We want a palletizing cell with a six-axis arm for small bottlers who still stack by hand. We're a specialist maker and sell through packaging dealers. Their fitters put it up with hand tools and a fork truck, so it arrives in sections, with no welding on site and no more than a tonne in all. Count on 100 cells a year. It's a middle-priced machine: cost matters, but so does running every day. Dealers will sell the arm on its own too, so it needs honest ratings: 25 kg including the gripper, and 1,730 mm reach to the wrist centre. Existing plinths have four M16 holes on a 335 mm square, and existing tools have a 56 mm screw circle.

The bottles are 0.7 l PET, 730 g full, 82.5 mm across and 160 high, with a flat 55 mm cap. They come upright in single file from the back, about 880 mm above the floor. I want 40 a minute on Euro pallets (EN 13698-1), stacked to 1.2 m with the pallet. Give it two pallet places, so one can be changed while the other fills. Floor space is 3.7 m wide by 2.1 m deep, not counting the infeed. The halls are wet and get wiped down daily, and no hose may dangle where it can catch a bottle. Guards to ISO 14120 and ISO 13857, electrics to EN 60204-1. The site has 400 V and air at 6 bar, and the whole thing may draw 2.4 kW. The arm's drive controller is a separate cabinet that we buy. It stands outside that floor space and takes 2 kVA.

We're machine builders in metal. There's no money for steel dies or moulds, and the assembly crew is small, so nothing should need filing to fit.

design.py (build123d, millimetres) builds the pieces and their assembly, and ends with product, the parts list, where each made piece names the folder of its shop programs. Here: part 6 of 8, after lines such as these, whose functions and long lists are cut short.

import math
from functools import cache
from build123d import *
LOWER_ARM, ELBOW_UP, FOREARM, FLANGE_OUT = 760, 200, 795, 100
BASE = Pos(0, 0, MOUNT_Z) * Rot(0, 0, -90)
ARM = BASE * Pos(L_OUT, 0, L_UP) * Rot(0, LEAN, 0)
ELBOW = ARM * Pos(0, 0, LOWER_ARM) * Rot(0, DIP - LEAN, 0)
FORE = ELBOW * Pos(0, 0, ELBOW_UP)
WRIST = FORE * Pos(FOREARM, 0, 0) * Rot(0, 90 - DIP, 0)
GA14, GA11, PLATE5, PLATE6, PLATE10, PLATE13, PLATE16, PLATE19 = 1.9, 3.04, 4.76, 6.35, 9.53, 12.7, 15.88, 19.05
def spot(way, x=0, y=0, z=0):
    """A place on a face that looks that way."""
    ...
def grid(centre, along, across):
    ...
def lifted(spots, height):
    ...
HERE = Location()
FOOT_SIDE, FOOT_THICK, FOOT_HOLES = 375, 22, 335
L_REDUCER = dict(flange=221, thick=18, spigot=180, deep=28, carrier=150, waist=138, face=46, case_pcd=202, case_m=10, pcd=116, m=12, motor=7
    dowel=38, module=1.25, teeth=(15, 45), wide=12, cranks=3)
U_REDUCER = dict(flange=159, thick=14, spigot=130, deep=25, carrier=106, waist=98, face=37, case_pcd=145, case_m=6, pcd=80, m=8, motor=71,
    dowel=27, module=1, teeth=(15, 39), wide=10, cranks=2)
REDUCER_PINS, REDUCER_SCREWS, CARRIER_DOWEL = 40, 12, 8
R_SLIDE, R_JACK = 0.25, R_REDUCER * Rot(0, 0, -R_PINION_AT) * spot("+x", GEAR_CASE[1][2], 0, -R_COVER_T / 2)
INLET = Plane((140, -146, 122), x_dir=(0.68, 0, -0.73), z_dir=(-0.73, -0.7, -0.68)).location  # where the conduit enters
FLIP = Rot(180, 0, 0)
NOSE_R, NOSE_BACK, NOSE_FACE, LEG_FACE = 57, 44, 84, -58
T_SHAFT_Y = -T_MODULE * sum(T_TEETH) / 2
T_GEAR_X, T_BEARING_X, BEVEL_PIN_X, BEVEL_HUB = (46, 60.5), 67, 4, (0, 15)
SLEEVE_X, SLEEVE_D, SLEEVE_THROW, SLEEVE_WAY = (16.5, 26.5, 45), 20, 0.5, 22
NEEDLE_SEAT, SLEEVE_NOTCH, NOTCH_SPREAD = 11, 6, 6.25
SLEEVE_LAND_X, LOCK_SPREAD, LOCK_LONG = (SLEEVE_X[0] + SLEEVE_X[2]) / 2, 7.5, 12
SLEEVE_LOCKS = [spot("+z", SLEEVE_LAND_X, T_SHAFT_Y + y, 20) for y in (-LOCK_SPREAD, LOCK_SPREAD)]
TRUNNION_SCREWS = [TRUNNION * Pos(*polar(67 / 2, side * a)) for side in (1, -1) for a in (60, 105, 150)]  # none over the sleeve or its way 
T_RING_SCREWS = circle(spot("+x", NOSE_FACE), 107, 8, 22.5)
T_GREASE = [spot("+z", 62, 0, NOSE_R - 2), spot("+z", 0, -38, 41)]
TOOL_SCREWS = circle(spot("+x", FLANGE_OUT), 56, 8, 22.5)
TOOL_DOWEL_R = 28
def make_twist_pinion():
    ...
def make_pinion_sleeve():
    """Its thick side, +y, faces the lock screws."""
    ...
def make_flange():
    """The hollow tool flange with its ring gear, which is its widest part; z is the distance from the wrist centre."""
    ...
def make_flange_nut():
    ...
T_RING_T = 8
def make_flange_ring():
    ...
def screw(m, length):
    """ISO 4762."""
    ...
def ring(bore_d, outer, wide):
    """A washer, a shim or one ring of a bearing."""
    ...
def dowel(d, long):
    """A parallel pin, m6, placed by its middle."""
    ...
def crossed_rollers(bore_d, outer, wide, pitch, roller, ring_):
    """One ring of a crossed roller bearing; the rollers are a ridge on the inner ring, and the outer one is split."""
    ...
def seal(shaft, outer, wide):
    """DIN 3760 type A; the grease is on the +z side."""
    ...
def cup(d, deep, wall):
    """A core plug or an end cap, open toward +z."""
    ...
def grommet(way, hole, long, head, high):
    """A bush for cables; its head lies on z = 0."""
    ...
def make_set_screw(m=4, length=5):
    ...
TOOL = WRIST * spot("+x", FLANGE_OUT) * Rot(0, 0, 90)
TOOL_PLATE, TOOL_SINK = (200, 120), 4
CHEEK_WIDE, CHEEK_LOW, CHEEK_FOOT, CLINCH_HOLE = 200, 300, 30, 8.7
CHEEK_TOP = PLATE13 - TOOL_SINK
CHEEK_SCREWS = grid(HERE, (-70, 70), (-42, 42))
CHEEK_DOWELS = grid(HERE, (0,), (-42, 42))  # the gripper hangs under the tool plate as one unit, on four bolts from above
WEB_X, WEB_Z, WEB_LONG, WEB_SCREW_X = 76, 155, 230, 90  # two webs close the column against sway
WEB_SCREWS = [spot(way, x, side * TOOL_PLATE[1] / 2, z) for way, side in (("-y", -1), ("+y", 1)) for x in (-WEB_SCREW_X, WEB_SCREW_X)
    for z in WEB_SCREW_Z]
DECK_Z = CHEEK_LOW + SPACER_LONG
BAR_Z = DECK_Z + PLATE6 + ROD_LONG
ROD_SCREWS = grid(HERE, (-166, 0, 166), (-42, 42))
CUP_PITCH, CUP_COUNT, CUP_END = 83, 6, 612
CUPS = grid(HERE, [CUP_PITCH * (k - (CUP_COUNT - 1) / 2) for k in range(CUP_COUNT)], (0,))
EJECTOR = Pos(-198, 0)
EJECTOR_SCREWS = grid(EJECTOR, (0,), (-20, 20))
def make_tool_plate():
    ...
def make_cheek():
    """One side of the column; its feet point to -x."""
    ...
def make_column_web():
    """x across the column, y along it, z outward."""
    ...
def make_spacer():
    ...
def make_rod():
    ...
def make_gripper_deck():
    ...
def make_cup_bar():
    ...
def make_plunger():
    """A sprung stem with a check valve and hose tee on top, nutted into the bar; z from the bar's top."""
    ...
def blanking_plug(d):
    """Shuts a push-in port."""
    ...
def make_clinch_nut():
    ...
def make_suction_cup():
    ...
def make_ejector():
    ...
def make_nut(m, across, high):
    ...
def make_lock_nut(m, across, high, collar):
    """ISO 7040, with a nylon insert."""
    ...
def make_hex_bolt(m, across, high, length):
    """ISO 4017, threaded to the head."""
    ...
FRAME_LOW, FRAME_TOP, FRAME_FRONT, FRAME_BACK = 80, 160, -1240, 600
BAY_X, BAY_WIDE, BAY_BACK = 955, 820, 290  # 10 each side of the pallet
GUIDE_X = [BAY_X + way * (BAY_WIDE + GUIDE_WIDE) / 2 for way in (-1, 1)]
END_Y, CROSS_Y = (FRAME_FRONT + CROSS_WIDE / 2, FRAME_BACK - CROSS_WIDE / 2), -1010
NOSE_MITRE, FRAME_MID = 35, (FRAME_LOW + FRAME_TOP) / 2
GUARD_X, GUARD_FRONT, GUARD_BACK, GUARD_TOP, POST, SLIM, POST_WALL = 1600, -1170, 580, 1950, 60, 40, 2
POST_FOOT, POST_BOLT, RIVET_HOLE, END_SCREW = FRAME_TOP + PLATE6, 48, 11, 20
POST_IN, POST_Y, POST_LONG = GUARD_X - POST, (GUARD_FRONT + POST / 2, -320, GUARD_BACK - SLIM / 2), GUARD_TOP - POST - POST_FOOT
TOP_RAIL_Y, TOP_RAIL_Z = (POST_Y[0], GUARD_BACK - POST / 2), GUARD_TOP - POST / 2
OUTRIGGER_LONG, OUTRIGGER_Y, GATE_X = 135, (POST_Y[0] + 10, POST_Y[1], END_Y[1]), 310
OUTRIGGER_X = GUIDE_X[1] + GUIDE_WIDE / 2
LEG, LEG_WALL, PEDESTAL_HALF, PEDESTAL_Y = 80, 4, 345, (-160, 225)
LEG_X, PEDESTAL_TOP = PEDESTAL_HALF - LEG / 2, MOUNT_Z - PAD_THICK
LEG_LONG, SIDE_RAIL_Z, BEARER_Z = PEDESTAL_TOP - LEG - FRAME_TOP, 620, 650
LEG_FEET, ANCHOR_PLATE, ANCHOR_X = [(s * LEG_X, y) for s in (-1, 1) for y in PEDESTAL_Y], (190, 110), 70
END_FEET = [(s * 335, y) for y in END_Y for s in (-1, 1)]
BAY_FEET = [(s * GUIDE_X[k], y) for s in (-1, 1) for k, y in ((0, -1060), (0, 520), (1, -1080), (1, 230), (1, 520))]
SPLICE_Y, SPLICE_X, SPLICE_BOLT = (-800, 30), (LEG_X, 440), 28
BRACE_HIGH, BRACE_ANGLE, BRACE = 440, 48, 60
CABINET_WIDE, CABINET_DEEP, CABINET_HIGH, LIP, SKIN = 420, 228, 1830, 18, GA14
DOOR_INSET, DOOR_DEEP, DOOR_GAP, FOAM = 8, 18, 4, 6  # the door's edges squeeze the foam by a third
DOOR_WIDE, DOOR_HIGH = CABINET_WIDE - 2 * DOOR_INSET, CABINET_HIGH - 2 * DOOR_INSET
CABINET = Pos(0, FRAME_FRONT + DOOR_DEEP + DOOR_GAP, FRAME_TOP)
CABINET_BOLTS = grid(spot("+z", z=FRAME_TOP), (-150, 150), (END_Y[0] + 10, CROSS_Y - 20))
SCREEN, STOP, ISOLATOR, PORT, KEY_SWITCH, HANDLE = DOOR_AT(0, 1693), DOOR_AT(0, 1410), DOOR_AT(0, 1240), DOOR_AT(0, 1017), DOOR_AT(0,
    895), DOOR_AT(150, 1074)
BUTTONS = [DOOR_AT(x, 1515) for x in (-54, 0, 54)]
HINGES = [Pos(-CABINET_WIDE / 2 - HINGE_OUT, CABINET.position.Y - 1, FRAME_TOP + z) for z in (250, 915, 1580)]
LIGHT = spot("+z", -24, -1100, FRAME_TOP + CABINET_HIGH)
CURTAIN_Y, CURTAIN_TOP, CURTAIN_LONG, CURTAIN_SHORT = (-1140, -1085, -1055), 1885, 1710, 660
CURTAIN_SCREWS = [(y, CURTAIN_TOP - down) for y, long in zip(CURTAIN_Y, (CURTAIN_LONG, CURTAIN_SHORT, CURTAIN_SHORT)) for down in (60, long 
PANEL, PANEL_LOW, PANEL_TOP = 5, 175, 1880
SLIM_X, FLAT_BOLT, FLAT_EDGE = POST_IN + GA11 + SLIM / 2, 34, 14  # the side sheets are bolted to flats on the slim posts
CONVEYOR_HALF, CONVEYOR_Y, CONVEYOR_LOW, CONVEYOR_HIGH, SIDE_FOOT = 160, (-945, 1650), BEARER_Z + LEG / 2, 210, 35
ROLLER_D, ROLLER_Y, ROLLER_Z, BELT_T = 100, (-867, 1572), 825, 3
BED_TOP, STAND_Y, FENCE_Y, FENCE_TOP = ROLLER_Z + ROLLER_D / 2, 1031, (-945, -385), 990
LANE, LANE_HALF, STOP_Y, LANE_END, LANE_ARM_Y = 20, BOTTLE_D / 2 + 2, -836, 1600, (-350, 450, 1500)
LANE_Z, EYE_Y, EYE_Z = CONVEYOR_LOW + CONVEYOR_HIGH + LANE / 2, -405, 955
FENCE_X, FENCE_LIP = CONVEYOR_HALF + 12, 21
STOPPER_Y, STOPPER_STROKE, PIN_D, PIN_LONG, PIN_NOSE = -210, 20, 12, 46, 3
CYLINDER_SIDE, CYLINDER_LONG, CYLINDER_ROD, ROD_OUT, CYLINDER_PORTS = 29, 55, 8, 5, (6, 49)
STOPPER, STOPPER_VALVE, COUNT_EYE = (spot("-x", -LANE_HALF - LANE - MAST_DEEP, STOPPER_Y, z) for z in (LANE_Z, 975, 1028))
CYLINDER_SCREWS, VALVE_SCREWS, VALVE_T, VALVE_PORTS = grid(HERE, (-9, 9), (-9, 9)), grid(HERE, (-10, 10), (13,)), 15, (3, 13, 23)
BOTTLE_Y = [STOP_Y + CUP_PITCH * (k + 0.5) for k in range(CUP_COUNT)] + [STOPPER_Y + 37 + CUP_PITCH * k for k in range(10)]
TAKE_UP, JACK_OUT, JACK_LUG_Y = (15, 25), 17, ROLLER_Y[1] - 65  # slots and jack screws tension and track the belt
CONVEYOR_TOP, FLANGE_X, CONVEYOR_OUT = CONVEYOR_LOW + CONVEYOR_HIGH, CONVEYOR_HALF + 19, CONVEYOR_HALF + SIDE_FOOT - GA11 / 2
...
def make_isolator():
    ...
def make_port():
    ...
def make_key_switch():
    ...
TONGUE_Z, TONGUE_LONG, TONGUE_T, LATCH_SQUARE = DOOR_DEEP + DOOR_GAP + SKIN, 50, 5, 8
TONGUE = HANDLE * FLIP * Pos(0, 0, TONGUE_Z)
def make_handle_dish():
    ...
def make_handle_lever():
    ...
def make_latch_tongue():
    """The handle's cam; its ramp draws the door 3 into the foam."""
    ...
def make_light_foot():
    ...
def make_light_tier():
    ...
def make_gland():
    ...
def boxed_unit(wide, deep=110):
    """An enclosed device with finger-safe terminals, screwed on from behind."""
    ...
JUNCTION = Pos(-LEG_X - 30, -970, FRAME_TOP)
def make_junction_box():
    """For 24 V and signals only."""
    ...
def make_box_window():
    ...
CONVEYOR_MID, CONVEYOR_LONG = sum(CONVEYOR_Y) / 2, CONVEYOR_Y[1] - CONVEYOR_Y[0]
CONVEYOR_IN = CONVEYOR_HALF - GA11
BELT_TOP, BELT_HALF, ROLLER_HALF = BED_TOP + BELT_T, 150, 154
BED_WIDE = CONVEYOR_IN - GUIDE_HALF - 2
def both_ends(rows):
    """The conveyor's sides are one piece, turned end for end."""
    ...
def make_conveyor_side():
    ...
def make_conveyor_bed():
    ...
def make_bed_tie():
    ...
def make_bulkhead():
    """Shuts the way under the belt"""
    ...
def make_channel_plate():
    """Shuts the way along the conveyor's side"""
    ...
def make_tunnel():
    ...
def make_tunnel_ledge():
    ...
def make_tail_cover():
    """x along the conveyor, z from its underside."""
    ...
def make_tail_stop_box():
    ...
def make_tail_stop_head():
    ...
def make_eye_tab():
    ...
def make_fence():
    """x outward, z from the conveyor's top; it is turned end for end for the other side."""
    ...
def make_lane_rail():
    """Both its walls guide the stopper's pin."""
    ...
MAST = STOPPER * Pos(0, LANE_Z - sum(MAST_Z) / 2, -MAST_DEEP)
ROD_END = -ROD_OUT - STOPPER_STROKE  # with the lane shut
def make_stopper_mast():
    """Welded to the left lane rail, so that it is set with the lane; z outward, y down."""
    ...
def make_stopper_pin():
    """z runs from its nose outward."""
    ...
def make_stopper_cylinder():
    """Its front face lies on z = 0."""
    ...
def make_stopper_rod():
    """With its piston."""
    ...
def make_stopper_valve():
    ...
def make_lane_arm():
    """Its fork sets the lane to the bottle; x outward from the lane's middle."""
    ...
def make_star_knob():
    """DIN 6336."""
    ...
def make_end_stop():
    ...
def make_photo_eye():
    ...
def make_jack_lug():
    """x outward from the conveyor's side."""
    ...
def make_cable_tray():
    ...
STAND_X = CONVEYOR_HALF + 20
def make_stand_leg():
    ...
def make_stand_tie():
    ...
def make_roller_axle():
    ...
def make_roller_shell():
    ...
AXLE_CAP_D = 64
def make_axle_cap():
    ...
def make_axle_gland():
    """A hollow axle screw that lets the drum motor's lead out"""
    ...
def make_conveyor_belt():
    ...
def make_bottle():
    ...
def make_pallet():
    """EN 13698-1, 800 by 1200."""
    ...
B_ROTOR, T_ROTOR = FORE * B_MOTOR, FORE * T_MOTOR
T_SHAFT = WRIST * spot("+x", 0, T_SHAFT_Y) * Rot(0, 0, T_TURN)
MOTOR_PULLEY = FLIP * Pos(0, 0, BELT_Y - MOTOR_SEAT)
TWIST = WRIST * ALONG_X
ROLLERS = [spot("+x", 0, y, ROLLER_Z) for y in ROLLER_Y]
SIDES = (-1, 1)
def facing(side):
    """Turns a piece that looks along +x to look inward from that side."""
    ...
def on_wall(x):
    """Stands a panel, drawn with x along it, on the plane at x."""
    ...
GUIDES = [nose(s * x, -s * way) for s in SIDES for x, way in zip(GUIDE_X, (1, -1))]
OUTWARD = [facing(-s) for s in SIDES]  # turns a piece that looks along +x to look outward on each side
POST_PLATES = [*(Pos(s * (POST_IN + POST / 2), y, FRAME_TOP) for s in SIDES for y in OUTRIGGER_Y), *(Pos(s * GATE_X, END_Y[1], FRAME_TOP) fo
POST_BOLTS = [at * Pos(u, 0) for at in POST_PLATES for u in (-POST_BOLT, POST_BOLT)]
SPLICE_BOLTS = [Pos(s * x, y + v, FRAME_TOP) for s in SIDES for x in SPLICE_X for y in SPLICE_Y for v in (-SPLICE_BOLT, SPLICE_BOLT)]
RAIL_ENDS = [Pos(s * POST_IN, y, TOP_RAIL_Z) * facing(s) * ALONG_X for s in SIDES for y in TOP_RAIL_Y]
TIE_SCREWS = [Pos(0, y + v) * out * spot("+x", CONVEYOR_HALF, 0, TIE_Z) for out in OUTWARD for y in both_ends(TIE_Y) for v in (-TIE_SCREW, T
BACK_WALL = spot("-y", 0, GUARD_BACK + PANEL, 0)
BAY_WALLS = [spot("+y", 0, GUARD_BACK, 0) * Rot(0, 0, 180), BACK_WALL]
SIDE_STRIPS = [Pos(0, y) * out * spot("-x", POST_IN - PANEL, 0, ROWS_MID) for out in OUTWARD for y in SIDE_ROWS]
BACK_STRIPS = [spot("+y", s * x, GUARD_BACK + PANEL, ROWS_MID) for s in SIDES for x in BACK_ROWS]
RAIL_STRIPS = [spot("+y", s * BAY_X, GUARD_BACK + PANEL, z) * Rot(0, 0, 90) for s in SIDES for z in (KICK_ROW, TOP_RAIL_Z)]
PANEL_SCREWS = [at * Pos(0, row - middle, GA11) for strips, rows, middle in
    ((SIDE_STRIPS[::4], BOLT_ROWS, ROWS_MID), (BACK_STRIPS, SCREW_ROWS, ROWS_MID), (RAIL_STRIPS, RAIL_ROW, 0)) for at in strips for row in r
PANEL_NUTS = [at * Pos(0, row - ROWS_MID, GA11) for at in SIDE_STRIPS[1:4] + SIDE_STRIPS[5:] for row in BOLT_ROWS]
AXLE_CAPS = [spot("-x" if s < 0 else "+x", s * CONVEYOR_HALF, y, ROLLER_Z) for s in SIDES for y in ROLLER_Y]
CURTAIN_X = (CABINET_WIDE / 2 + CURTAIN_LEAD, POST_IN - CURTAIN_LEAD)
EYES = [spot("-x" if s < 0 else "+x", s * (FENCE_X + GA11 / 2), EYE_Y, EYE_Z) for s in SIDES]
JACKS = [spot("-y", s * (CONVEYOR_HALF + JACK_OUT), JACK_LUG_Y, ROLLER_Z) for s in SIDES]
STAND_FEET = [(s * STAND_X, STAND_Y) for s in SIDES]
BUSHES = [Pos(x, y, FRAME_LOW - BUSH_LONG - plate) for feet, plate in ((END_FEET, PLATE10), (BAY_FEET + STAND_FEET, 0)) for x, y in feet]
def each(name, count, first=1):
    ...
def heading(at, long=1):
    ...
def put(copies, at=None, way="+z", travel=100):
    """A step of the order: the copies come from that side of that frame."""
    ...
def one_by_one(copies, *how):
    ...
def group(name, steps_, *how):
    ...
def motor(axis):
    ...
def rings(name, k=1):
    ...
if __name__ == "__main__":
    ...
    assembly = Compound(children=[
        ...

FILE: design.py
        T_SHAFT * Pos(0, 0, BEVEL_HUB[1]) * ring(12.1, 21, SLEEVE_X[0] - BEVEL_HUB[1] - 0.05),  # Bevel shim-1
        T_SHAFT * make_twist_pinion(),  # Twist pinion-1
        WRIST * spot("+x", 0, T_SHAFT_Y, SLEEVE_THROW) * make_pinion_sleeve(),  # Pinion sleeve-1
        *[T_SHAFT * Pos(0, 0, x) * ring(12.02, 16, 10) for x in (SLEEVE_X[0] + 0.2, SLEEVE_X[2] - 10.2)],  # Needle bearing
        *[WRIST * at * Pos(0, 0, SLEEVE_THROW + SLEEVE_NOTCH + LOCK_LONG - at.position.Z) * make_set_screw(4, LOCK_LONG) for at in SLEEVE_LOCKS],  # Sleeve lock
        WRIST * spot("-x", 3 - NOSE_BACK, T_SHAFT_Y, SLEEVE_THROW) * FLIP * Pos(0, 0, 4) * cup(SLEEVE_WAY, 4, 1.2),  # Sleeve cap-1
        TWIST * Pos(0, 0, T_GEAR_X[0] - 6) * seal(55, 63, 5),  # Flange rear seal-1
        TWIST * Pos(0, 0, T_BEARING_X) * crossed_rollers(70, 100, 13, 84.2, 4.9, "outer"),  # Flange bearing outer ring-1
        TWIST * Pos(0, 0, T_BEARING_X) * crossed_rollers(70, 100, 13, 84.2, 4.9, "inner"),  # Flange bearing inner ring-1
        TWIST * make_flange(),  # Flange-1
        TWIST * Pos(0, 0, T_GEAR_X[1]) * ring(70.1, 78, T_BEARING_X - T_GEAR_X[1]),  # Flange spacer-1
        TWIST * make_flange_nut(),  # Flange nut-1
        TWIST * Pos(0, 0, NOSE_FACE) * make_flange_ring(),  # Flange ring-1
        *[WRIST * at * screw(3, 16) for at in lifted(T_RING_SCREWS, T_RING_T)],  # Flange ring screw
        TWIST * Pos(0, 0, NOSE_FACE + T_RING_T) * FLIP * seal(80, 95, 8),  # Flange seal-1
        *[WRIST * at * screw(6, 6) for at in T_GREASE],  # Grease screw
        # Gripper
        TOOL * Pos(0, 0, CHEEK_TOP) * FLIP * make_tool_plate(),  # Tool plate-1
        *[WRIST * at * screw(4, 16) for at in lifted(TOOL_SCREWS, CHEEK_TOP)],  # Tool screw
        TWIST * Pos(0, TOOL_DOWEL_R, FLANGE_OUT) * dowel(4, 10),  # Tool dowel-1
        *[TOOL * at * dowel(5, 16) for at in lifted(CHEEK_DOWELS, CHEEK_TOP - 3)],  # Cheek dowel
        *[TOOL * Pos(0, 0, CHEEK_TOP) * at * make_cheek() for at in (Rot(0, 0, 90), Rot(0, 0, -90))],  # Cheek
        *[TOOL * FLIP * at * screw(6, 25) for at in lifted(CHEEK_SCREWS, TOOL_SINK)],  # Cheek bolt
        *[TOOL * at * make_clinch_nut() for at in lifted(CHEEK_SCREWS, CHEEK_TOP + GA11)],  # Cheek nut
        *[TOOL * facing(s) * spot("+x", WEB_X, 0, WEB_Z) * make_column_web() for s in SIDES],  # Column web
        *[TOOL * at * screw(5, 12) for at in WEB_SCREWS],  # Web screw
        *[TOOL * at * make_lock_nut(5, 8, 4.7, 1.5) for at in lifted([s * FLIP for s in WEB_SCREWS], GA11 + GA14)],  # Web nut
        *[TOOL * at * make_spacer() for at in lifted(CHEEK_SCREWS, CHEEK_LOW)],  # Spacer
        *[TOOL * FLIP * at * screw(6, 16) for at in lifted(CHEEK_SCREWS, GA11 - CHEEK_LOW)],  # Cheek screw
        TOOL * Pos(0, 0, DECK_Z) * make_gripper_deck(),  # Gripper deck-1
        *[TOOL * at * screw(6, 16) for at in lifted(CHEEK_SCREWS, DECK_Z + PLATE6)],  # Deck screw
        *[TOOL * at * make_rod() for at in lifted(ROD_SCREWS, DECK_Z + PLATE6)],  # Rod
        *[TOOL * FLIP * at * screw(6, 16) for at in lifted(ROD_SCREWS, -DECK_Z)],  # Upper rod screw
        TOOL * Pos(0, 0, BAR_Z) * make_cup_bar(),  # Cup bar-1
        *[TOOL * at * screw(6, 16) for at in lifted(ROD_SCREWS, BAR_Z + PLATE6)],  # Lower rod screw
        *[TOOL * at * make_plunger() for at in lifted(CUPS, BAR_Z)],  # Plunger
        *[TOOL * at * make_nut(16, 22, 6) for at in lifted(CUPS, BAR_Z + PLATE6)],  # Plunger nut
        *[TOOL * at * make_suction_cup() for at in lifted(CUPS, CUP_END - 38)],  # Suction cup
        TOOL * CUPS[-1] * spot("+x", 22, 0, BAR_Z - 100) * blanking_plug(6),  # Tee plug-1
        TOOL * Pos(0, 0, DECK_Z + PLATE6) * EJECTOR * make_ejector(),  # Ejector-1
        *[TOOL * Pos(0, 0, DECK_Z) * s * FLIP * screw(6, 16) for s in EJECTOR_SCREWS],  # Ejector screw
        # Floor frame and pedestal
        *[along_y(s * LEG_X, RAIL_FRONT, FRAME_MID, 180) * make_frame_rail() for s in SIDES],  # Frame rail
        along_x(-END_HALF, END_Y[0], FRAME_MID) * make_frame_front(),  # Frame front-1
        along_x(-END_HALF, END_Y[1], FRAME_MID) * make_frame_back(),  # Frame back-1
        *[Pos(0, y) * out * spot("+x", END_HALF, 0, FRAME_MID) * make_outrigger_cap() for out in OUTWARD for y in END_Y],  # Rail cap
        along_x(LEG / 2 - LEG_X, CROSS_Y, FRAME_MID) * make_frame_cross(),  # Frame cross-1
        *[at * make_inner_guide() for at in GUIDES[::2]],  # Inner guide
        *[at * make_pallet_guide() for at in GUIDES[1::2]],  # Pallet guide
        *[Pos(s * sum(SPLICE_X) / 2, y, FRAME_TOP) * make_splice_plate() for s in SIDES for y in SPLICE_Y],  # Splice plate
        *[at * make_rivet_nut() for at in SPLICE_BOLTS],  # Splice nut
        *[at * make_hex_bolt(8, 13, 5.3, 25) for at in lifted(SPLICE_BOLTS, PLATE6)],  # Splice bolt
        *[at * FLIP * make_eye_tab() for at in PALLET_EYES],  # Eye tab
        *[at * make_photo_eye() for at in PALLET_EYES],  # Pallet eye
        *[at * FLIP * Pos(0, 0, GA11) * make_nut(18, 24, 4) for at in PALLET_EYES],  # Pallet eye nut
        *[g * Rot(0, -NOSE_MITRE, 0) * FLIP * make_nose_cap() for g in GUIDES],  # Nose cap
        *[spot("+y", s * x, FRAME_BACK, FRAME_MID) * make_guide_cap() for s in SIDES for x in GUIDE_X],  # Guide cap
        *[along_x(s * BAY_X - BAY_WIDE / 2, BAY_BACK, FRAME_MID) * make_bay_stop() for s in SIDES],  # Bay stop
        *[Pos(0, y) * out * along_x(OUTRIGGER_X, 0, FRAME_MID) * make_outrigger() for out in OUTWARD for y in OUTRIGGER_Y],  # Outrigger
        *[Pos(0, y) * out * spot("+x", OUTRIGGER_X + OUTRIGGER_LONG, 0, FRAME_MID) * make_outrigger_cap() for out in OUTWARD for y in OUTRIGGER_Y],  # Outrigger cap
        *[Pos(x, y, FRAME_LOW - PLATE10) * make_foot_plate() for x, y in END_FEET],  # Foot plate
        *[at * make_foot_bush() for at in BUSHES],  # Foot bush
        *[Pos(x, y) * make_anchor_foot() for x, y in LEG_FEET],  # Anchor foot
        *[Pos(x, y, PLATE13) * make_anchor_stub() for x, y in LEG_FEET],  # Anchor stub
        *[Pos(x, y) * make_foot() for x, y in END_FEET + BAY_FEET + STAND_FEET],  # Foot
        *[at * make_nut(16, 24, 8) for at in lifted(BUSHES, -8)],  # Foot nut
        *[Pos(s * LEG_X, y, FRAME_TOP) * make_pedestal_leg() for s in SIDES for y in PEDESTAL_Y],  # Pedestal leg
        *[along_x(GA14 - PEDESTAL_HALF, y, PEDESTAL_TOP - LEG / 2) * make_pedestal_beam() for y in PEDESTAL_Y],  # Pedestal beam
        *[spot("-x" if s < 0 else "+x", s * (PEDESTAL_HALF - GA14), y, PEDESTAL_TOP - LEG / 2) * make_beam_cap() for s in SIDES for y in PEDESTAL_Y],  # Beam cap
        *[along_y(s * LEG_X, PEDESTAL_Y[0] + LEG / 2, z) * make_pedestal_tie() for s in SIDES for z in (SIDE_RAIL_Z, PEDESTAL_TOP - LEG / 2)],  # Pedestal tie
        *[along_x(LEG / 2 - LEG_X, y, BEARER_Z) * make_bearer() for y in PEDESTAL_Y],  # Bearer
        along_x(LEG / 2 - LEG_X, sum(PEDESTAL_Y) / 2, PEDESTAL_TOP - LEG / 2) * make_pad_bearer(),  # Pad bearer-1
        *[Pos(s * LEG_X, PEDESTAL_Y[0] - LEG / 2 - BRACE_HIGH * math.tan(math.radians(BRACE_ANGLE)), FRAME_TOP) * Rot(0, 0, 90) * Rot(0, BRACE_ANGLE, 0) * make_brace() for s in SIDES],  # Brace
        *[Pos(s * FOOT_HOLES / 2, 0, PEDESTAL_TOP) * make_mounting_pad() for s in SIDES],  # Mounting pad
        # Guard
        *[Pos(s * (POST_IN + POST / 2), POST_Y[0], POST_FOOT) * facing(s) * make_front_post() for s in SIDES],  # Front post
        *[Pos(s * SLIM_X, POST_Y[1], POST_FOOT) * make_side_post() for s in SIDES],  # Side post
        *[Pos(s * SLIM_X, POST_Y[2], POST_FOOT) * make_corner_post() for s in SIDES],  # Corner post
        *[Pos(0, POST_Y[1]) * on_wall(x) * make_side_flat() for x in (-POST_IN - GA11, POST_IN)],  # Side flat
        *[Pos(0, POST_Y[2]) * on_wall(x) * make_corner_flat() for x in (-POST_IN - GA11, POST_IN)],  # Corner flat
        *[Pos(s * BAY_X, GUARD_BACK, FRAME_LOW) * Rot(0, 0, -90) * make_kick_plate() for s in SIDES],  # Kick plate
        *[Pos(s * GATE_X, GUARD_BACK - POST / 2, POST_FOOT) * make_gate_post() for s in SIDES],  # Gate post
        *[at * make_post_plate() for at in POST_PLATES],  # Post plate
        *[at * make_rivet_nut() for at in POST_BOLTS],  # Post nut
        *[at * make_hex_bolt(8, 13, 5.3, 25) for at in lifted(POST_BOLTS, PLATE6)],  # Post bolt
        *[along_y(s * (POST_IN + POST / 2), GUARD_FRONT + GA14, TOP_RAIL_Z, 90 + 90 * s) * make_side_rail() for s in SIDES],  # Side rail
        *[at * make_post_cap() for at in [spot("-y", s * (POST_IN + POST / 2), GUARD_FRONT + GA14, TOP_RAIL_Z) for s in SIDES] + [Pos(x, y, z) for x, y in STAND_FEET for z in (FRAME_LOW, CONVEYOR_LOW - GA14)]],  # Post cap
        *[spot("+y", s * (POST_IN + POST / 2), GUARD_BACK, TOP_RAIL_Z) * make_post_cap() for s in SIDES],  # Corner cap
        along_x(PLATE6 - POST_IN, TOP_RAIL_Y[1], TOP_RAIL_Z) * make_back_rail(),  # Back rail-1
        *[along_x(x + PLATE6, TOP_RAIL_Y[0], TOP_RAIL_Z) * make_front_rail() for x in (-POST_IN, CABINET_WIDE / 2)],  # Front rail
        *[at * make_rail_end() for at in RAIL_ENDS + lifted(RAIL_WAYS, -SKIN - PLATE6)],  # Rail end
        *[at * FLIP * Pos(0, v, POST_WALL) * screw(6, 10) for at in RAIL_ENDS for v in (-END_SCREW, END_SCREW)],  # Rail screw
        *[at * Pos(0, v) * screw(6, 10) for at in RAIL_WAYS for v in (-END_SCREW, END_SCREW)],  # Rail screw
        *[on_wall(x) * make_front_panel() for x in (-POST_IN, POST_IN - PANEL)],  # Front panel
        *[on_wall(x) * make_side_panel() for x in (-POST_IN, POST_IN - PANEL)],  # Side panel
        *[at * make_back_panel() for at in BAY_WALLS],  # Back panel
        BACK_WALL * make_gate_panel(),  # Gate panel-1
        BACK_WALL * make_skirt_panel(),  # Skirt panel-1
        *[at * make_side_strip() for at in SIDE_STRIPS],  # Side strip
        *[at * make_back_strip() for at in BACK_STRIPS],  # Back strip
        *[at * make_rail_strip() for at in RAIL_STRIPS],  # Rail strip
        *[at * make_tapping_screw(16) for at in PANEL_SCREWS],  # Panel screw
        *[at * FLIP * Pos(0, 0, 2 * GA11 + PANEL) * make_panel_bolt() for at in PANEL_NUTS],  # Panel bolt
        *[at * make_lock_nut(6, 10, 5.2, 1.8) for at in PANEL_NUTS],  # Panel nut
        *[Pos(s * x, y, CURTAIN_TOP) * facing(s * way) * curtain(CURTAIN_LONG) for s in SIDES for x, way in ((CABINET_WIDE / 2, -1), (POST_IN - PANEL, 1)) for y in CURTAIN_Y[:1]],  # Long curtain
        *[Pos(s * x, y, CURTAIN_TOP) * facing(s * way) * curtain(CURTAIN_SHORT) for s in SIDES for x, way in ((CABINET_WIDE / 2, -1), (POST_IN - PANEL, 1)) for y in CURTAIN_Y[1:]],  # Short curtain
        *[at * flanged_screw(12) for at in INNER_CURTAIN_SCREWS],  # Inner curtain screw

        *[spot("-x" if s < 0 else "+x", s * POST_IN, y, z) * flanged_screw(12) for s in SIDES for y, z in CURTAIN_SCREWS[2:]],  # Outer curtain screw
        *[spot("-x" if s < 0 else "+x", s * (POST_IN + POST_WALL), y, z) * flanged_screw(16) for s in SIDES for y, z in CURTAIN_SCREWS[:2]],  # Curtain bolt
        *[at * grommet(8, RAIL_HOLE, 4, 17, 2) for s in SIDES for x in CURTAIN_X for at in (spot("-z", s * x, POST_Y[0], GUARD_TOP - POST), spot("+y", s * x, POST_Y[0] + POST / 2, TOP_RAIL_Z))],  # Rail grommet
        # Cabinet
        SHELL * make_cabinet_shell(),  # Cabinet shell-1
        CABINET * Pos(0, CABINET_DEEP / 2) * make_cabinet_floor(),  # Cabinet floor-1
        *[at * make_rivet_nut() for at in CABINET_BOLTS],  # Cabinet floor nut
        *[at * make_hex_bolt(8, 13, 5.3, 25) for at in lifted(CABINET_BOLTS, PLATE6)],  # Cabinet bolt
        CABINET * Pos(0, 0, CABINET_HIGH - SKIN) * make_cabinet_roof(),  # Cabinet roof-1
        DOOR_FRAME * make_door(),  # Door-1
        *[CABINET * spot("+y", 0, 0, z) * make_cabinet_lip() for z in (PLATE6 + LIP / 2, CABINET_HIGH - SKIN - LIP / 2)],  # Cabinet lip
        CABINET * spot("-y", z=CABINET_HIGH / 2) * make_door_seal(),  # Door seal-1
        *[Pos(0, FRAME_FRONT + (DOOR_DEEP + SKIN) / 2, FRAME_TOP + DOOR_INSET + z) * make_door_cap() for z in (0, DOOR_HIGH - SKIN)],  # Door cap
        Pos(100, FRAME_FRONT + SKIN + SLIM / 2, FRAME_TOP + DOOR_INSET + 50) * make_door_rib(),  # Door rib-1
        *[at * make_hinge_knuckle() for at in HINGES],  # Hinge knuckle
        *[at * make_hinge_eye() for at in HINGES],  # Hinge eye
        *[at * make_hinge_pin() for at in HINGES],  # Hinge pin
        SCREEN * make_screen(),  # Screen-1
        BUTTONS[0] * make_button(),  # Start button-1
        BUTTONS[1] * make_button(),  # Halt button-1
        BUTTONS[2] * make_button(),  # Reset button-1
        STOP * Pos(0, 0, 1) * make_stop_button(),  # Stop button-1
        STOP * ring(22.5, 66, 1),  # Stop collar-1
        ISOLATOR * make_isolator(),  # Isolator-1
        PORT * make_port(),  # Port-1
        KEY_SWITCH * make_key_switch(),  # Key switch-1
        HANDLE * make_handle_dish(),  # Handle dish-1
        HANDLE * make_handle_lever(),  # Handle lever-1
        TONGUE * make_latch_tongue(),  # Latch tongue-1
        TONGUE * Pos(0, 0, TONGUE_T) * ring(5.3, 15, 1.2),  # Tongue washer-1
        TONGUE * Pos(0, 0, TONGUE_T + 1.2) * screw(5, 12),  # Tongue screw-1
        LIGHT * make_light_foot(),  # Light foot-1
        LIGHT * Pos(0, 0, 130) * make_light_tier(),  # Green light-1
        LIGHT * Pos(0, 0, 190) * make_light_tier(),  # Red light-1
        *[at * make_gland() for at in GLANDS],  # Gland
        *[at * make_nut(22, 27, 6) for at in lifted([s * FLIP for s in DEVICES], SKIN)],  # Door nut
        *[at * make_nut(22, 27, 6) for at in lifted([s * FLIP for s in (LIGHT, *GLANDS)], SKIN)],  # Cabinet nut
        SUPPLY * boxed_unit(60),  # Power supply-1
        CONTROLLER * boxed_unit(240),  # Cell controller-1
        BREAKER * boxed_unit(54, 80),  # Breaker-1
        STARTER * boxed_unit(45),  # Starter-1
        EARTH_STUDS[0] * make_earth_stud(),  # Earth stud-1
        EARTH_STUDS[1] * make_earth_stud(),  # Door earth stud-1
        *[at * grommet(16, 22.5, 3, 28, 2) for at in RAIL_WAYS],  # Cabinet grommet
        *[at * screw(5, 12) for at in lifted(UNIT_SCREWS, SKIN)],  # Unit screw
        JUNCTION * make_junction_box(),  # Junction box-1
        JUNCTION * make_box_window(),  # Box window-1
        # Conveyor and goods
        *[Pos(0, CONVEYOR_MID, CONVEYOR_LOW) * facing(s) * make_conveyor_side() for s in SIDES],  # Conveyor side
        *[Pos(-s * (CONVEYOR_IN - BED_WIDE / 2), CONVEYOR_MID, BED_TOP - GA11) * make_conveyor_bed() for s in SIDES],  # Conveyor bed
        *[Pos(0, y, TIE_Z - PLATE13 / 2) * make_bed_tie() for y in both_ends(TIE_Y)],  # Bed tie
        *[at * make_hex_bolt(6, 10, 4, 12) for at in TIE_SCREWS],  # Tie screw
        *[at * make_rivet_nut() for at in CONVEYOR_BOLTS],  # Conveyor nut
        *[at * make_hex_bolt(8, 13, 5.3, 20) for at in lifted(CONVEYOR_BOLTS, GA11)],  # Conveyor bolt
        *[spot("+y", 0, y, CONVEYOR_LOW + 38) * make_bulkhead() for y in (GUARD_BACK, TAIL_Y[0])],  # Bulkhead
        *[spot("+y", s * (CONVEYOR_HALF + SIDE_FOOT / 2 - 1), GUARD_BACK, CONVEYOR_LOW + CONVEYOR_HIGH / 2) * make_channel_plate() for s in SIDES],  # Channel plate
        *[along_y(s * FLANGE_X, TUNNEL_Y - TUNNEL_LONG / 2, LANE_Z) * make_tunnel_ledge() for s in SIDES],  # Tunnel ledge
        Pos(0, TUNNEL_Y, TUNNEL_LOW) * make_tunnel(),  # Tunnel-1
        *[at * make_tapping_screw(13) for at in grid(Pos(0, TUNNEL_Y, TUNNEL_LOW + PANEL), (-FLANGE_X, FLANGE_X), TUNNEL_SCREW_Y)],  # Tunnel screw
        Pos(0, 0, CONVEYOR_LOW) * Rot(0, 0, 90) * make_tail_cover(),  # Tail cover-1
        *[Pos(s * FLANGE_X, y, CONVEYOR_LOW + GA11) * make_clinch_nut() for s in SIDES for y in TAIL_SCREW_Y],  # Tail cover nut
        *[spot("-z", s * FLANGE_X, y, CONVEYOR_LOW - SKIN) * make_hex_bolt(6, 10, 4, 12) for s in SIDES for y in TAIL_SCREW_Y],  # Tail cover screw
        TAIL_STOP * make_tail_stop_box(),  # Tail stop box-1
        TAIL_STOP * make_tail_stop_head(),  # Tail stop button-1
        *[at * screw(5, 12) for at in lifted(TAIL_STOP_SCREWS, GA11)],  # Tail stop screw
        *[Pos(0, sum(FENCE_Y) / 2, CONVEYOR_TOP) * out * Pos(FENCE_X, 0) * make_fence() for out in OUTWARD],  # Fence
        along_x(GA11 / 2 - FENCE_X, STOP_Y - LANE / 2, LANE_Z) * make_end_stop(),  # End stop-1
        *[along_y(s * (LANE_HALF + LANE / 2), STOP_Y, LANE_Z) * make_lane_rail() for s in SIDES],  # Lane rail
        *[Pos(0, y, CONVEYOR_TOP) * out * make_lane_arm() for out in OUTWARD for y in LANE_ARM_Y],  # Lane arm
        *[at * FLIP * Pos(0, 0, GA11) * make_clinch_nut() for at in LANE_KNOBS],  # Lane nut
        *[at * make_star_knob() for at in lifted(LANE_KNOBS, PLATE10)],  # Lane knob
        MAST * make_stopper_mast(),  # Stopper mast-1
        STOPPER * make_stopper_cylinder(),  # Stopper cylinder-1
        STOPPER * make_stopper_rod(),  # Stopper rod-1
        STOPPER * Pos(0, 0, ROD_END - PIN_LONG) * make_stopper_pin(),  # Stopper pin-1
        *[STOPPER * at * screw(3, 60) for at in lifted(CYLINDER_SCREWS, CYLINDER_LONG)],  # Cylinder screw
        STOPPER_VALVE * make_stopper_valve(),  # Stopper valve-1
        *[STOPPER_VALVE * at * screw(3, 20) for at in lifted(VALVE_SCREWS, VALVE_T)],  # Valve screw
        COUNT_EYE * make_photo_eye(),  # Counting eye-1
        *[at * make_photo_eye() for at in EYES],  # Photo eye
        *[at * make_nut(18, 24, 4) for at in lifted([s * FLIP for s in (*EYES, COUNT_EYE)], GA11)],  # Eye nut
        *[spot("-y", s * CONVEYOR_HALF, JACK_LUG_Y, ROLLER_Z) * facing(-s) * make_jack_lug() for s in SIDES],  # Jack lug
        *[at * make_nut(10, 16, 8.4) for at in lifted(JACKS, PLATE13)],  # Jack nut
        *[at * make_hex_bolt(10, 16, 6.4, 80) for at in lifted(JACKS, JACK_LUG_Y - ROLLER_Y[1] + AXLE_CAP_D / 2 + 80)],  # Jack screw
        Pos(-230, -250, CONVEYOR_LOW) * make_cable_tray(),  # Cable tray-1
        *[Pos(x, y, FRAME_LOW + GA14) * make_stand_leg() for x, y in STAND_FEET],  # Stand leg
        *[along_x(POST / 2 - STAND_X, STAND_Y, z) * make_stand_tie() for z in (250, 560)],  # Stand tie
        ROLLERS[0] * make_roller_axle(),  # Drum axle-1
        ROLLERS[0] * make_roller_shell(),  # Drum-1
        ROLLERS[1] * make_roller_axle(),  # Idler axle-1
        ROLLERS[1] * make_roller_shell(),  # Idler-1
        *[at * make_axle_cap() for at in AXLE_CAPS],  # Axle cap
        AXLE_CAPS[0] * Pos(0, 0, 14) * make_axle_gland(),  # Axle gland-1
        *[at * screw(12, 35) for at in lifted(AXLE_CAPS[1:], 14)],  # Axle screw
        HERE * make_conveyor_belt(),  # Conveyor belt-1
        *[Pos(0, y, BELT_TOP) * make_bottle() for y in BOTTLE_Y],  # Bottle
        Pos(-BAY_X, -400, 0) * make_pallet(),  # Pallet-1
    ])

    def main_drive(axis, frame, reducer):
        """The reducer from the arm's side, then the motor with its input gear from the other."""
        return [
            put([f"{axis} case O-ring-1"], frame, "-y"), put([f"{axis} motor O-ring-1"], frame, "+y"),
            put([f"{axis} case-1", f"{axis} carrier-1", *each(f"{axis} crank", reducer["cranks"])], frame, "-y"), put([f"{axis} dowel-1"], frame, "-y"),
            put(each(f"{axis} case screw", REDUCER_SCREWS), frame, "-y"),
            put([f"{axis} outlet plug-1"], frame, "+y" if axis == "J2" else "-x"),
            *group(f"{axis} motor", [put(motor(axis)), put([f"{axis} input gear-1"], frame, "-y"), put([f"{axis} input screw-1"], frame, "-y")],
                frame, "+y", 150), put(each(f"{axis} motor screw", 4), frame, "+y", 200),
        ]

    def belt_drive(axis, rotor, way, back):
        pulley = rotor * MOTOR_PULLEY
        return [
            *group(f"{axis} motor", [put(motor(axis)), put([f"{axis} motor plate-1"], FORE, way),
                put(each(f"{axis} motor screw", 4), FORE, back, 130), put([f"{axis} motor pulley-1"], FORE, way),
                                     put([f"{axis} motor pulley screw-1"], pulley, "-x", 20)], FORE, way, 170),
            put(each(f"{axis} plate washer", 4), FORE, way), put(each(f"{axis} plate screw", 4), FORE, way),
            {"put": [f"{axis} belt-1"], "in_place": "wound"},  # slipped over the pulleys with the motor slid in
        ]

    turret_steps = [
        put(["Turret-1"]), put(["Tube seal-1", "J1 stop pin-1"], BASE, "-z"), put(["J1 case O-ring-1"], BASE, "-z"),
        put(["J1 motor O-ring-1", "Lower conduit grip-1"], BASE),
        # The centre bearing is pressed onto the bare gear; its outer ring, whose load stands still, slides into the turret's H7 seat
        *group("J1 reducer", [put(["J1 carrier-1", "J1 case-1", "J1 input-1"]),
            *group("centre gear", [put(["Centre gear-1"]), put(rings("Centre bearing"), BASE)], BASE),
            put([*each("Centre gear screw", 8)], BASE)], BASE, "-z"),
        put([*each("J1 case screw", 11)], BASE, "-z"), put(["J1 inlet plug-1"], BASE, "+y"),
    ]
    connector_steps = [
        put(["Connector plate-1"]), put(["Power socket-1", "Signal socket-1", "Air inlet-1", "Grease drain-1"], BASE, "-x"), put(["J1 outlet plug-1"], BASE, "-x"),
        put([*each("Power socket screw", 4), *each("Signal socket screw", 4)], BASE, "-x"),
        put([*each("Power socket nut", 4), *each("Signal socket nut", 4), "Air inlet nut-1", "Grease drain nut-1"], BASE, "+x"),
        *group("board tray", [put(["Board tray-1"]), put([*each("Standoff", 4), "Battery holder-1"], BASE), put(["Encoder board-1"], BASE),
            put([*each("Board screw", 4), *each("Holder screw", 2)], BASE), put(each("Battery pack", 3), BASE)], BASE, "+x"), put([*each("Tray screw", 2)], BASE, "-x"),
    ]
    elbow_steps = [
        put(["Elbow housing-1"]), *main_drive("J3", ELBOW, U_REDUCER), put(["Roll inner seal-1"], ELBOW, "-x"), put(["Elbow grommet-1"], ELBOW, "+y"),
        put(["Roll bearing seal-1"], ELBOW, "+x"), put(each("Gear cover dowel", 2), ELBOW, "-x"), put(["Roll grease screw-1"], ELBOW),
        put(["Roll grease screw-2"], ELBOW, "+y"),
        *group("roll shaft", [put(["Roll shaft-1"]), put(["Root dowel-1"], ELBOW, "+x"), put(rings("Roll bearing"), ELBOW, "-x", 200),
            put(["Roll nut-1"], ELBOW, "-x", 200), put(["Shaft grommet-1"], ELBOW, "+y")], ELBOW, "+x", 220),
        put(["Roll ring-1"], ELBOW, "+x"), put(["Roll front seal-1"], ELBOW, "+x"), put([*each("Roll ring screw", 8)], ELBOW, "+x"),
        put(["Roll gear-1"], ELBOW, "-x"), put([*each("Roll gear screw", 8)], ELBOW, "-x"),
        *group("gear cover", [put(["Gear cover-1"]), put(["Roll rear seal-1"], ELBOW, "+x"), put([*each("J4 grease plug", 2)], ELBOW, "-x"),
            put(["J4 case-1", "J4 output-1", "J4 input-1"], ELBOW, "-x"), put(["J4 jack screw-1"], ELBOW * R_JACK), put(each("J4 case screw", 8), ELBOW, "-x"),
                              put(["Roll pinion-1"], ELBOW, "+x"), put(["Roll pinion washer-1"], ELBOW, "+x"),
                              put(["Roll pinion screw-1"], ELBOW, "+x")], ELBOW, "-x", 60),
        put([*each("Gear cover screw", 10)], ELBOW, "-x", 40), put(motor("J4"), ELBOW, "-y"), put([*each("J4 motor screw", 4)], ELBOW, "-y", 130),
    ]
    wrist_steps = [
        *group("wrist body", [put(["Wrist body-1"]), put(["Flange rear seal-1"], WRIST, "+x"), put(each("Grease screw", 2), WRIST)], FORE, "+x", 160),
        *group("J5 reducer", [put(["J5 case-1", "J5 output-1"]), put(rings("J5 pilot bearing"), FORE, "+y"), put(["J5 wave generator-1"], FORE, "+y"),
            *group("J5 input cover", [put(["J5 input cover-1"]), put(rings("J5 input bearing"), FORE, "-y")], FORE, "+y"),
            *one_by_one(["Pulley key-2", "J5 input pulley-1", "Large pulley washer-2", "J5 input pulley screw-1"], FORE, "+y")], FORE, "+y"),
        put([*each("J5 case screw", 8)], FORE, "+y"), put([*each("J5 output screw", 6)], FORE, "-y", 150), put(["End cap-1"], FORE, "-y"),
        *group("twist pinion", [put(["Pinion sleeve-1"]), put(["Needle bearing-1"], WRIST, "-x"), put(["Needle bearing-2"], WRIST, "+x"),
            put(["Twist pinion-1"], WRIST, "+x"), put(["Bevel shim-1"], WRIST, "-x")], WRIST, "-x", 120),
        put(["Sleeve cap-1"], WRIST, "-x", 30),
        {"put": ["Bevel gear-1"], "path": [heading(WRIST * spot("-x"), BEVEL_HUB[1] + 1), heading(WRIST * spot("-y"), 100)]},
        put(["Bevel pin-1"], T_SHAFT, "-x", 70),
        *group("flange", [put(["Flange-1"]), put(["Flange spacer-1"], WRIST, "+x"), put(rings("Flange bearing"), WRIST, "+x"),
            put(["Flange nut-1"], WRIST, "+x")], WRIST, "+x"),
        put(["Flange ring-1"], WRIST, "+x"), put(["Flange seal-1"], WRIST, "+x"), put([*each("Flange ring screw", 8)], WRIST, "+x"),
        # The spur gears' play is set with the flange in place, and then the bevel pinion's shim is picked
        put(each("Sleeve lock", 2), WRIST),
        # The fork bearing is pressed onto the bare trunnion; a sleeve on its outer ring then pushes both into the prong
        *group("trunnion", [put(["Trunnion-1"]), put(rings("Fork bearing"), FORE, "+y"), put(rings("Bevel bearing"), FORE, "+y"),
            *one_by_one(["Bevel circlip-1", "Bevel spacer-1", "Bevel pinion-1"], FORE, "+y"), put(["Pulley key-1"], FORE, "-y")], FORE, "-y"),
        put(each("Trunnion screw", len(TRUNNION_SCREWS)), FORE, "-y"),
        *one_by_one(["Large pulley-1", "Large pulley washer-1", "Large pulley screw-1"], FORE, "-y"),
    ]
    gripper_steps = [
        *group("right cheek", [put(["Cheek-1"]), put(["Cheek nut-2", "Cheek nut-4"], TOOL, "+z", 30), put(["Spacer-2", "Spacer-4"], TOOL),
            put(["Cheek screw-1", "Cheek screw-3"], TOOL, "-z", 40)]),
        put(["Column web-1"], TOOL, "+x"), put(["Column web-2"], TOOL, "-x"),
        *group("left cheek", [put(["Cheek-2"]), put(["Cheek nut-1", "Cheek nut-3"], TOOL, "+z", 30), put(["Spacer-1", "Spacer-3"], TOOL),
            put(["Cheek screw-2", "Cheek screw-4"], TOOL, "-z", 40)], TOOL, "-y"),
        put(each("Web screw", 4), TOOL, "-y", 30), put(each("Web screw", 4, 5), TOOL, "+y", 30),
        *({"put": each("Web nut", 2, first), "path": [heading(TOOL * spot(off), 20), heading(TOOL * spot(out), 60)]}
            for first, off, out in ((1, "+y", "-x"), (3, "+y", "+x"), (5, "-y", "-x"), (7, "-y", "+x"))),
        *group("deck", [put(["Gripper deck-1"]), put([*each("Rod", 6), "Ejector-1"], TOOL),
            put([*each("Upper rod screw", 6), *each("Ejector screw", 2)], TOOL, "-z")], TOOL), put([*each("Deck screw", 4)], TOOL),
        *group("cup bar", [put(["Cup bar-1"]), put([*each("Plunger", 6)], TOOL, "-z"), put([*each("Plunger nut", 6)], TOOL),
            put([*each("Suction cup", 6)], TOOL), put(["Tee plug-1"], TOOL, "+x", 30)], TOOL, "+z", 220), put([*each("Lower rod screw", 6)], TOOL),
    ]
    arm_steps = [
        put(["Base-1"]), put([*each("Dog ring", 2), "Stop dog-1"], BASE), put(["Dog rod-1"], BASE, "+y", 200),
        *group("turret", turret_steps, BASE), put([*each("J1 carrier screw", 9)], BASE, "-z"),
        put(["Tube O-ring-1"], BASE, "-z"),
        *group("cable tube", [put(["Cable tube-1"]), put(["Tube bush-1"], BASE, "-z"), put(["Tube bush-2"], BASE)], BASE, "-z", 260),
        put([*each("Cable tube screw", 4)], BASE, "-z"), put(["Drain elbow-1"], BASE, "-z"),
        *one_by_one(["Earth tag-1", "Earth screw-1"], BASE, "+z", 40),
        *group("connector plate", connector_steps, BASE, "-x", 150), put([*each("Connector plate screw", 6)], BASE, "-x"),
        *group("J1 motor", [put(motor("J1")), put(["Base pinion-1"], BASE, "-z"), put(["Base pinion washer-1"], BASE, "-z"),
            put(["Base pinion screw-1"], BASE, "-z")], BASE), put([*each("J1 motor screw", 4)], BASE, "+z", 200),
        *main_drive("J2", BASE, L_REDUCER),
        *group("lower arm", [put(["Lower arm-1"]), put([*each("Core plug", 2)], ARM, "+y"), put(["Buffer-1"], ARM, "+x"),
            put(["Buffer-2"], ARM, "-x"), put(["J3 bumper-1"], ARM, "+y"),
            put(["J2 inlet plug-1", "J3 inlet plug-1"], ARM, "-y")], ARM, "-y"), put([*each("J2 carrier washer", 12)], ARM, "-y"),
        put([*each("J2 carrier screw", 12)], ARM, "-y"),
        *group("elbow", elbow_steps, ARM, "+y"), put([*each("J3 carrier washer", 12)], ARM, "-y"), put([*each("J3 carrier screw", 12)], ARM, "-y"),
        put(["Forearm-1"], FORE, "+x"), put([*each("Root screw", 8)], FORE, "+x", 560), put([*each("Access plug", 2)], FORE, "+x"), *wrist_steps,
        *belt_drive("J5", B_ROTOR, "+y", "-y"), *belt_drive("J6", T_ROTOR, "-y", "+y"),
        put(["Cover gasket-1"], FORE, "+y"), put(["Cover gasket-2"], FORE, "-y"), put(["Left cover-1"], FORE, "+y"),
        put([*each("Left cover screw", 10)], FORE, "+y"),
        put(["Right cover-1", "Cable cover-1", "Arm cover-1", "Arm cap-1", "Box cover-1"], FORE, "-y"),
        put([*each("Right cover screw", 10), *each("Cable cover screw", 3), *each("Arm cover screw", 6), *each("Arm cap screw", 4),
            *each("Box cover screw", 4)], FORE, "-y"), put(["Upper conduit grip-1"], ELBOW * INLET, "+z", 20),
        *group("tool plate", [put(["Tool plate-1"]), put(["Tool dowel-1"], TOOL, "-z"), put(each("Cheek dowel", 2), TOOL)], TOOL),
        put(each("Tool screw", 8), TOOL), *group("gripper", gripper_steps, TOOL), put(each("Cheek bolt", 4), TOOL, "-z", 30),
    ]
    sideways = lambda copies, travel=60: [put(copies[:len(copies) // 2], HERE, "-x", travel), put(copies[len(copies) // 2:], HERE, "+x", travel)]
    inward = lambda copies, travel=60: [put(copies[:len(copies) // 2], HERE, "+x", travel), put(copies[len(copies) // 2:], HERE, "-x", travel)]
    frame_steps = [
        put(["Frame cross-1"]), put(each("Frame rail", 2), HERE), put(["Frame front-1", "Frame back-1"], HERE), *sideways(each("Rail cap", 4)),
        put(each("Foot plate", 4) + each("Anchor stub", 4), HERE, "-z"), put(each("Foot bush", 4) + each("Anchor foot", 4), HERE, "-z"),
        put([*each("Splice nut", 4), *each("Splice nut", 4, 9), *each("Post nut", 4, 13), *each("Cabinet floor nut", 4)], HERE),
        put([*each("Pedestal leg", 4)], HERE), put(["Pedestal tie-1", "Pedestal tie-3"], HERE), put([*each("Bearer", 2)], HERE), put(each("Conveyor nut", 4), HERE),
        put([*each("Brace", 2)], HERE), put([*each("Pedestal beam", 2)], HERE), put(["Pedestal tie-2", "Pedestal tie-4"], HERE),
        put(["Pad bearer-1"], HERE), *sideways([*each("Beam cap", 4)]), put([*each("Mounting pad", 2), "Junction box-1", "Box window-1"], HERE),
        put(["Cable tray-1"], HERE, "-y", 1100), put(each("Foot nut", 4), HERE, "-z"), put(each("Foot", 4), HERE, "-z"),
    ]

    def bay(k):
        """The left (0) or right (1) pallet bay, and the guard frame that stands on it."""
        of = lambda name, count=1, skip=0: each(name, count, skip + k * count + 1)
        return [
            *group(f"bay {k + 1}", [put(of("Bay stop")), put(of("Inner guide") + of("Pallet guide"), HERE), put(of("Nose cap", 2), HERE),
                put(of("Guide cap", 2), HERE, "+y"), put(of("Outrigger", 3), HERE), put(of("Outrigger cap", 3), OUTWARD[k], "+x"),
                put(of("Foot bush", 5, 4) + of("Eye tab") + of("Kick plate"), HERE, "-z"), put(each("Splice nut", 4, 8 * k + 5) + of("Post nut", 6), HERE),
                put(of("Foot nut", 5, 4), HERE, "-z"), put(of("Foot", 5, 4), HERE, "-z"), put(of("Pallet eye"), HERE, "+y"),
                put(of("Pallet eye nut"), HERE, "-y")], OUTWARD[k], "+x"),
            *group(f"side guard {k + 1}", [put(of("Side rail")), put(of("Front post") + of("Side post") + of("Corner post"), HERE, "-z"),
                put(of("Side flat") + of("Corner flat"), OUTWARD[k], "-x"),
                put(of("Post plate", 3), HERE, "-z"), put(of("Post cap"), HERE, "-y"), put(of("Corner cap"), HERE, "+y")], HERE),
            *group(f"front rail {k + 1}", [put(of("Front rail")), put([f"Rail end-{2 * k + 1}"], OUTWARD[k], "+x"),
                put(of("Rail end", 1, 4), OUTWARD[k], "-x")], HERE),
        ]

    stopper_steps = [
        put(["Stopper mast-1"], STOPPER), put(["Stopper cylinder-1", "Stopper rod-1", "Stopper valve-1", "Counting eye-1"], STOPPER),
        put(each("Cylinder screw", 4) + each("Valve screw", 2), STOPPER), put(["Stopper pin-1", "Eye nut-3"], STOPPER, "-z"),
    ]
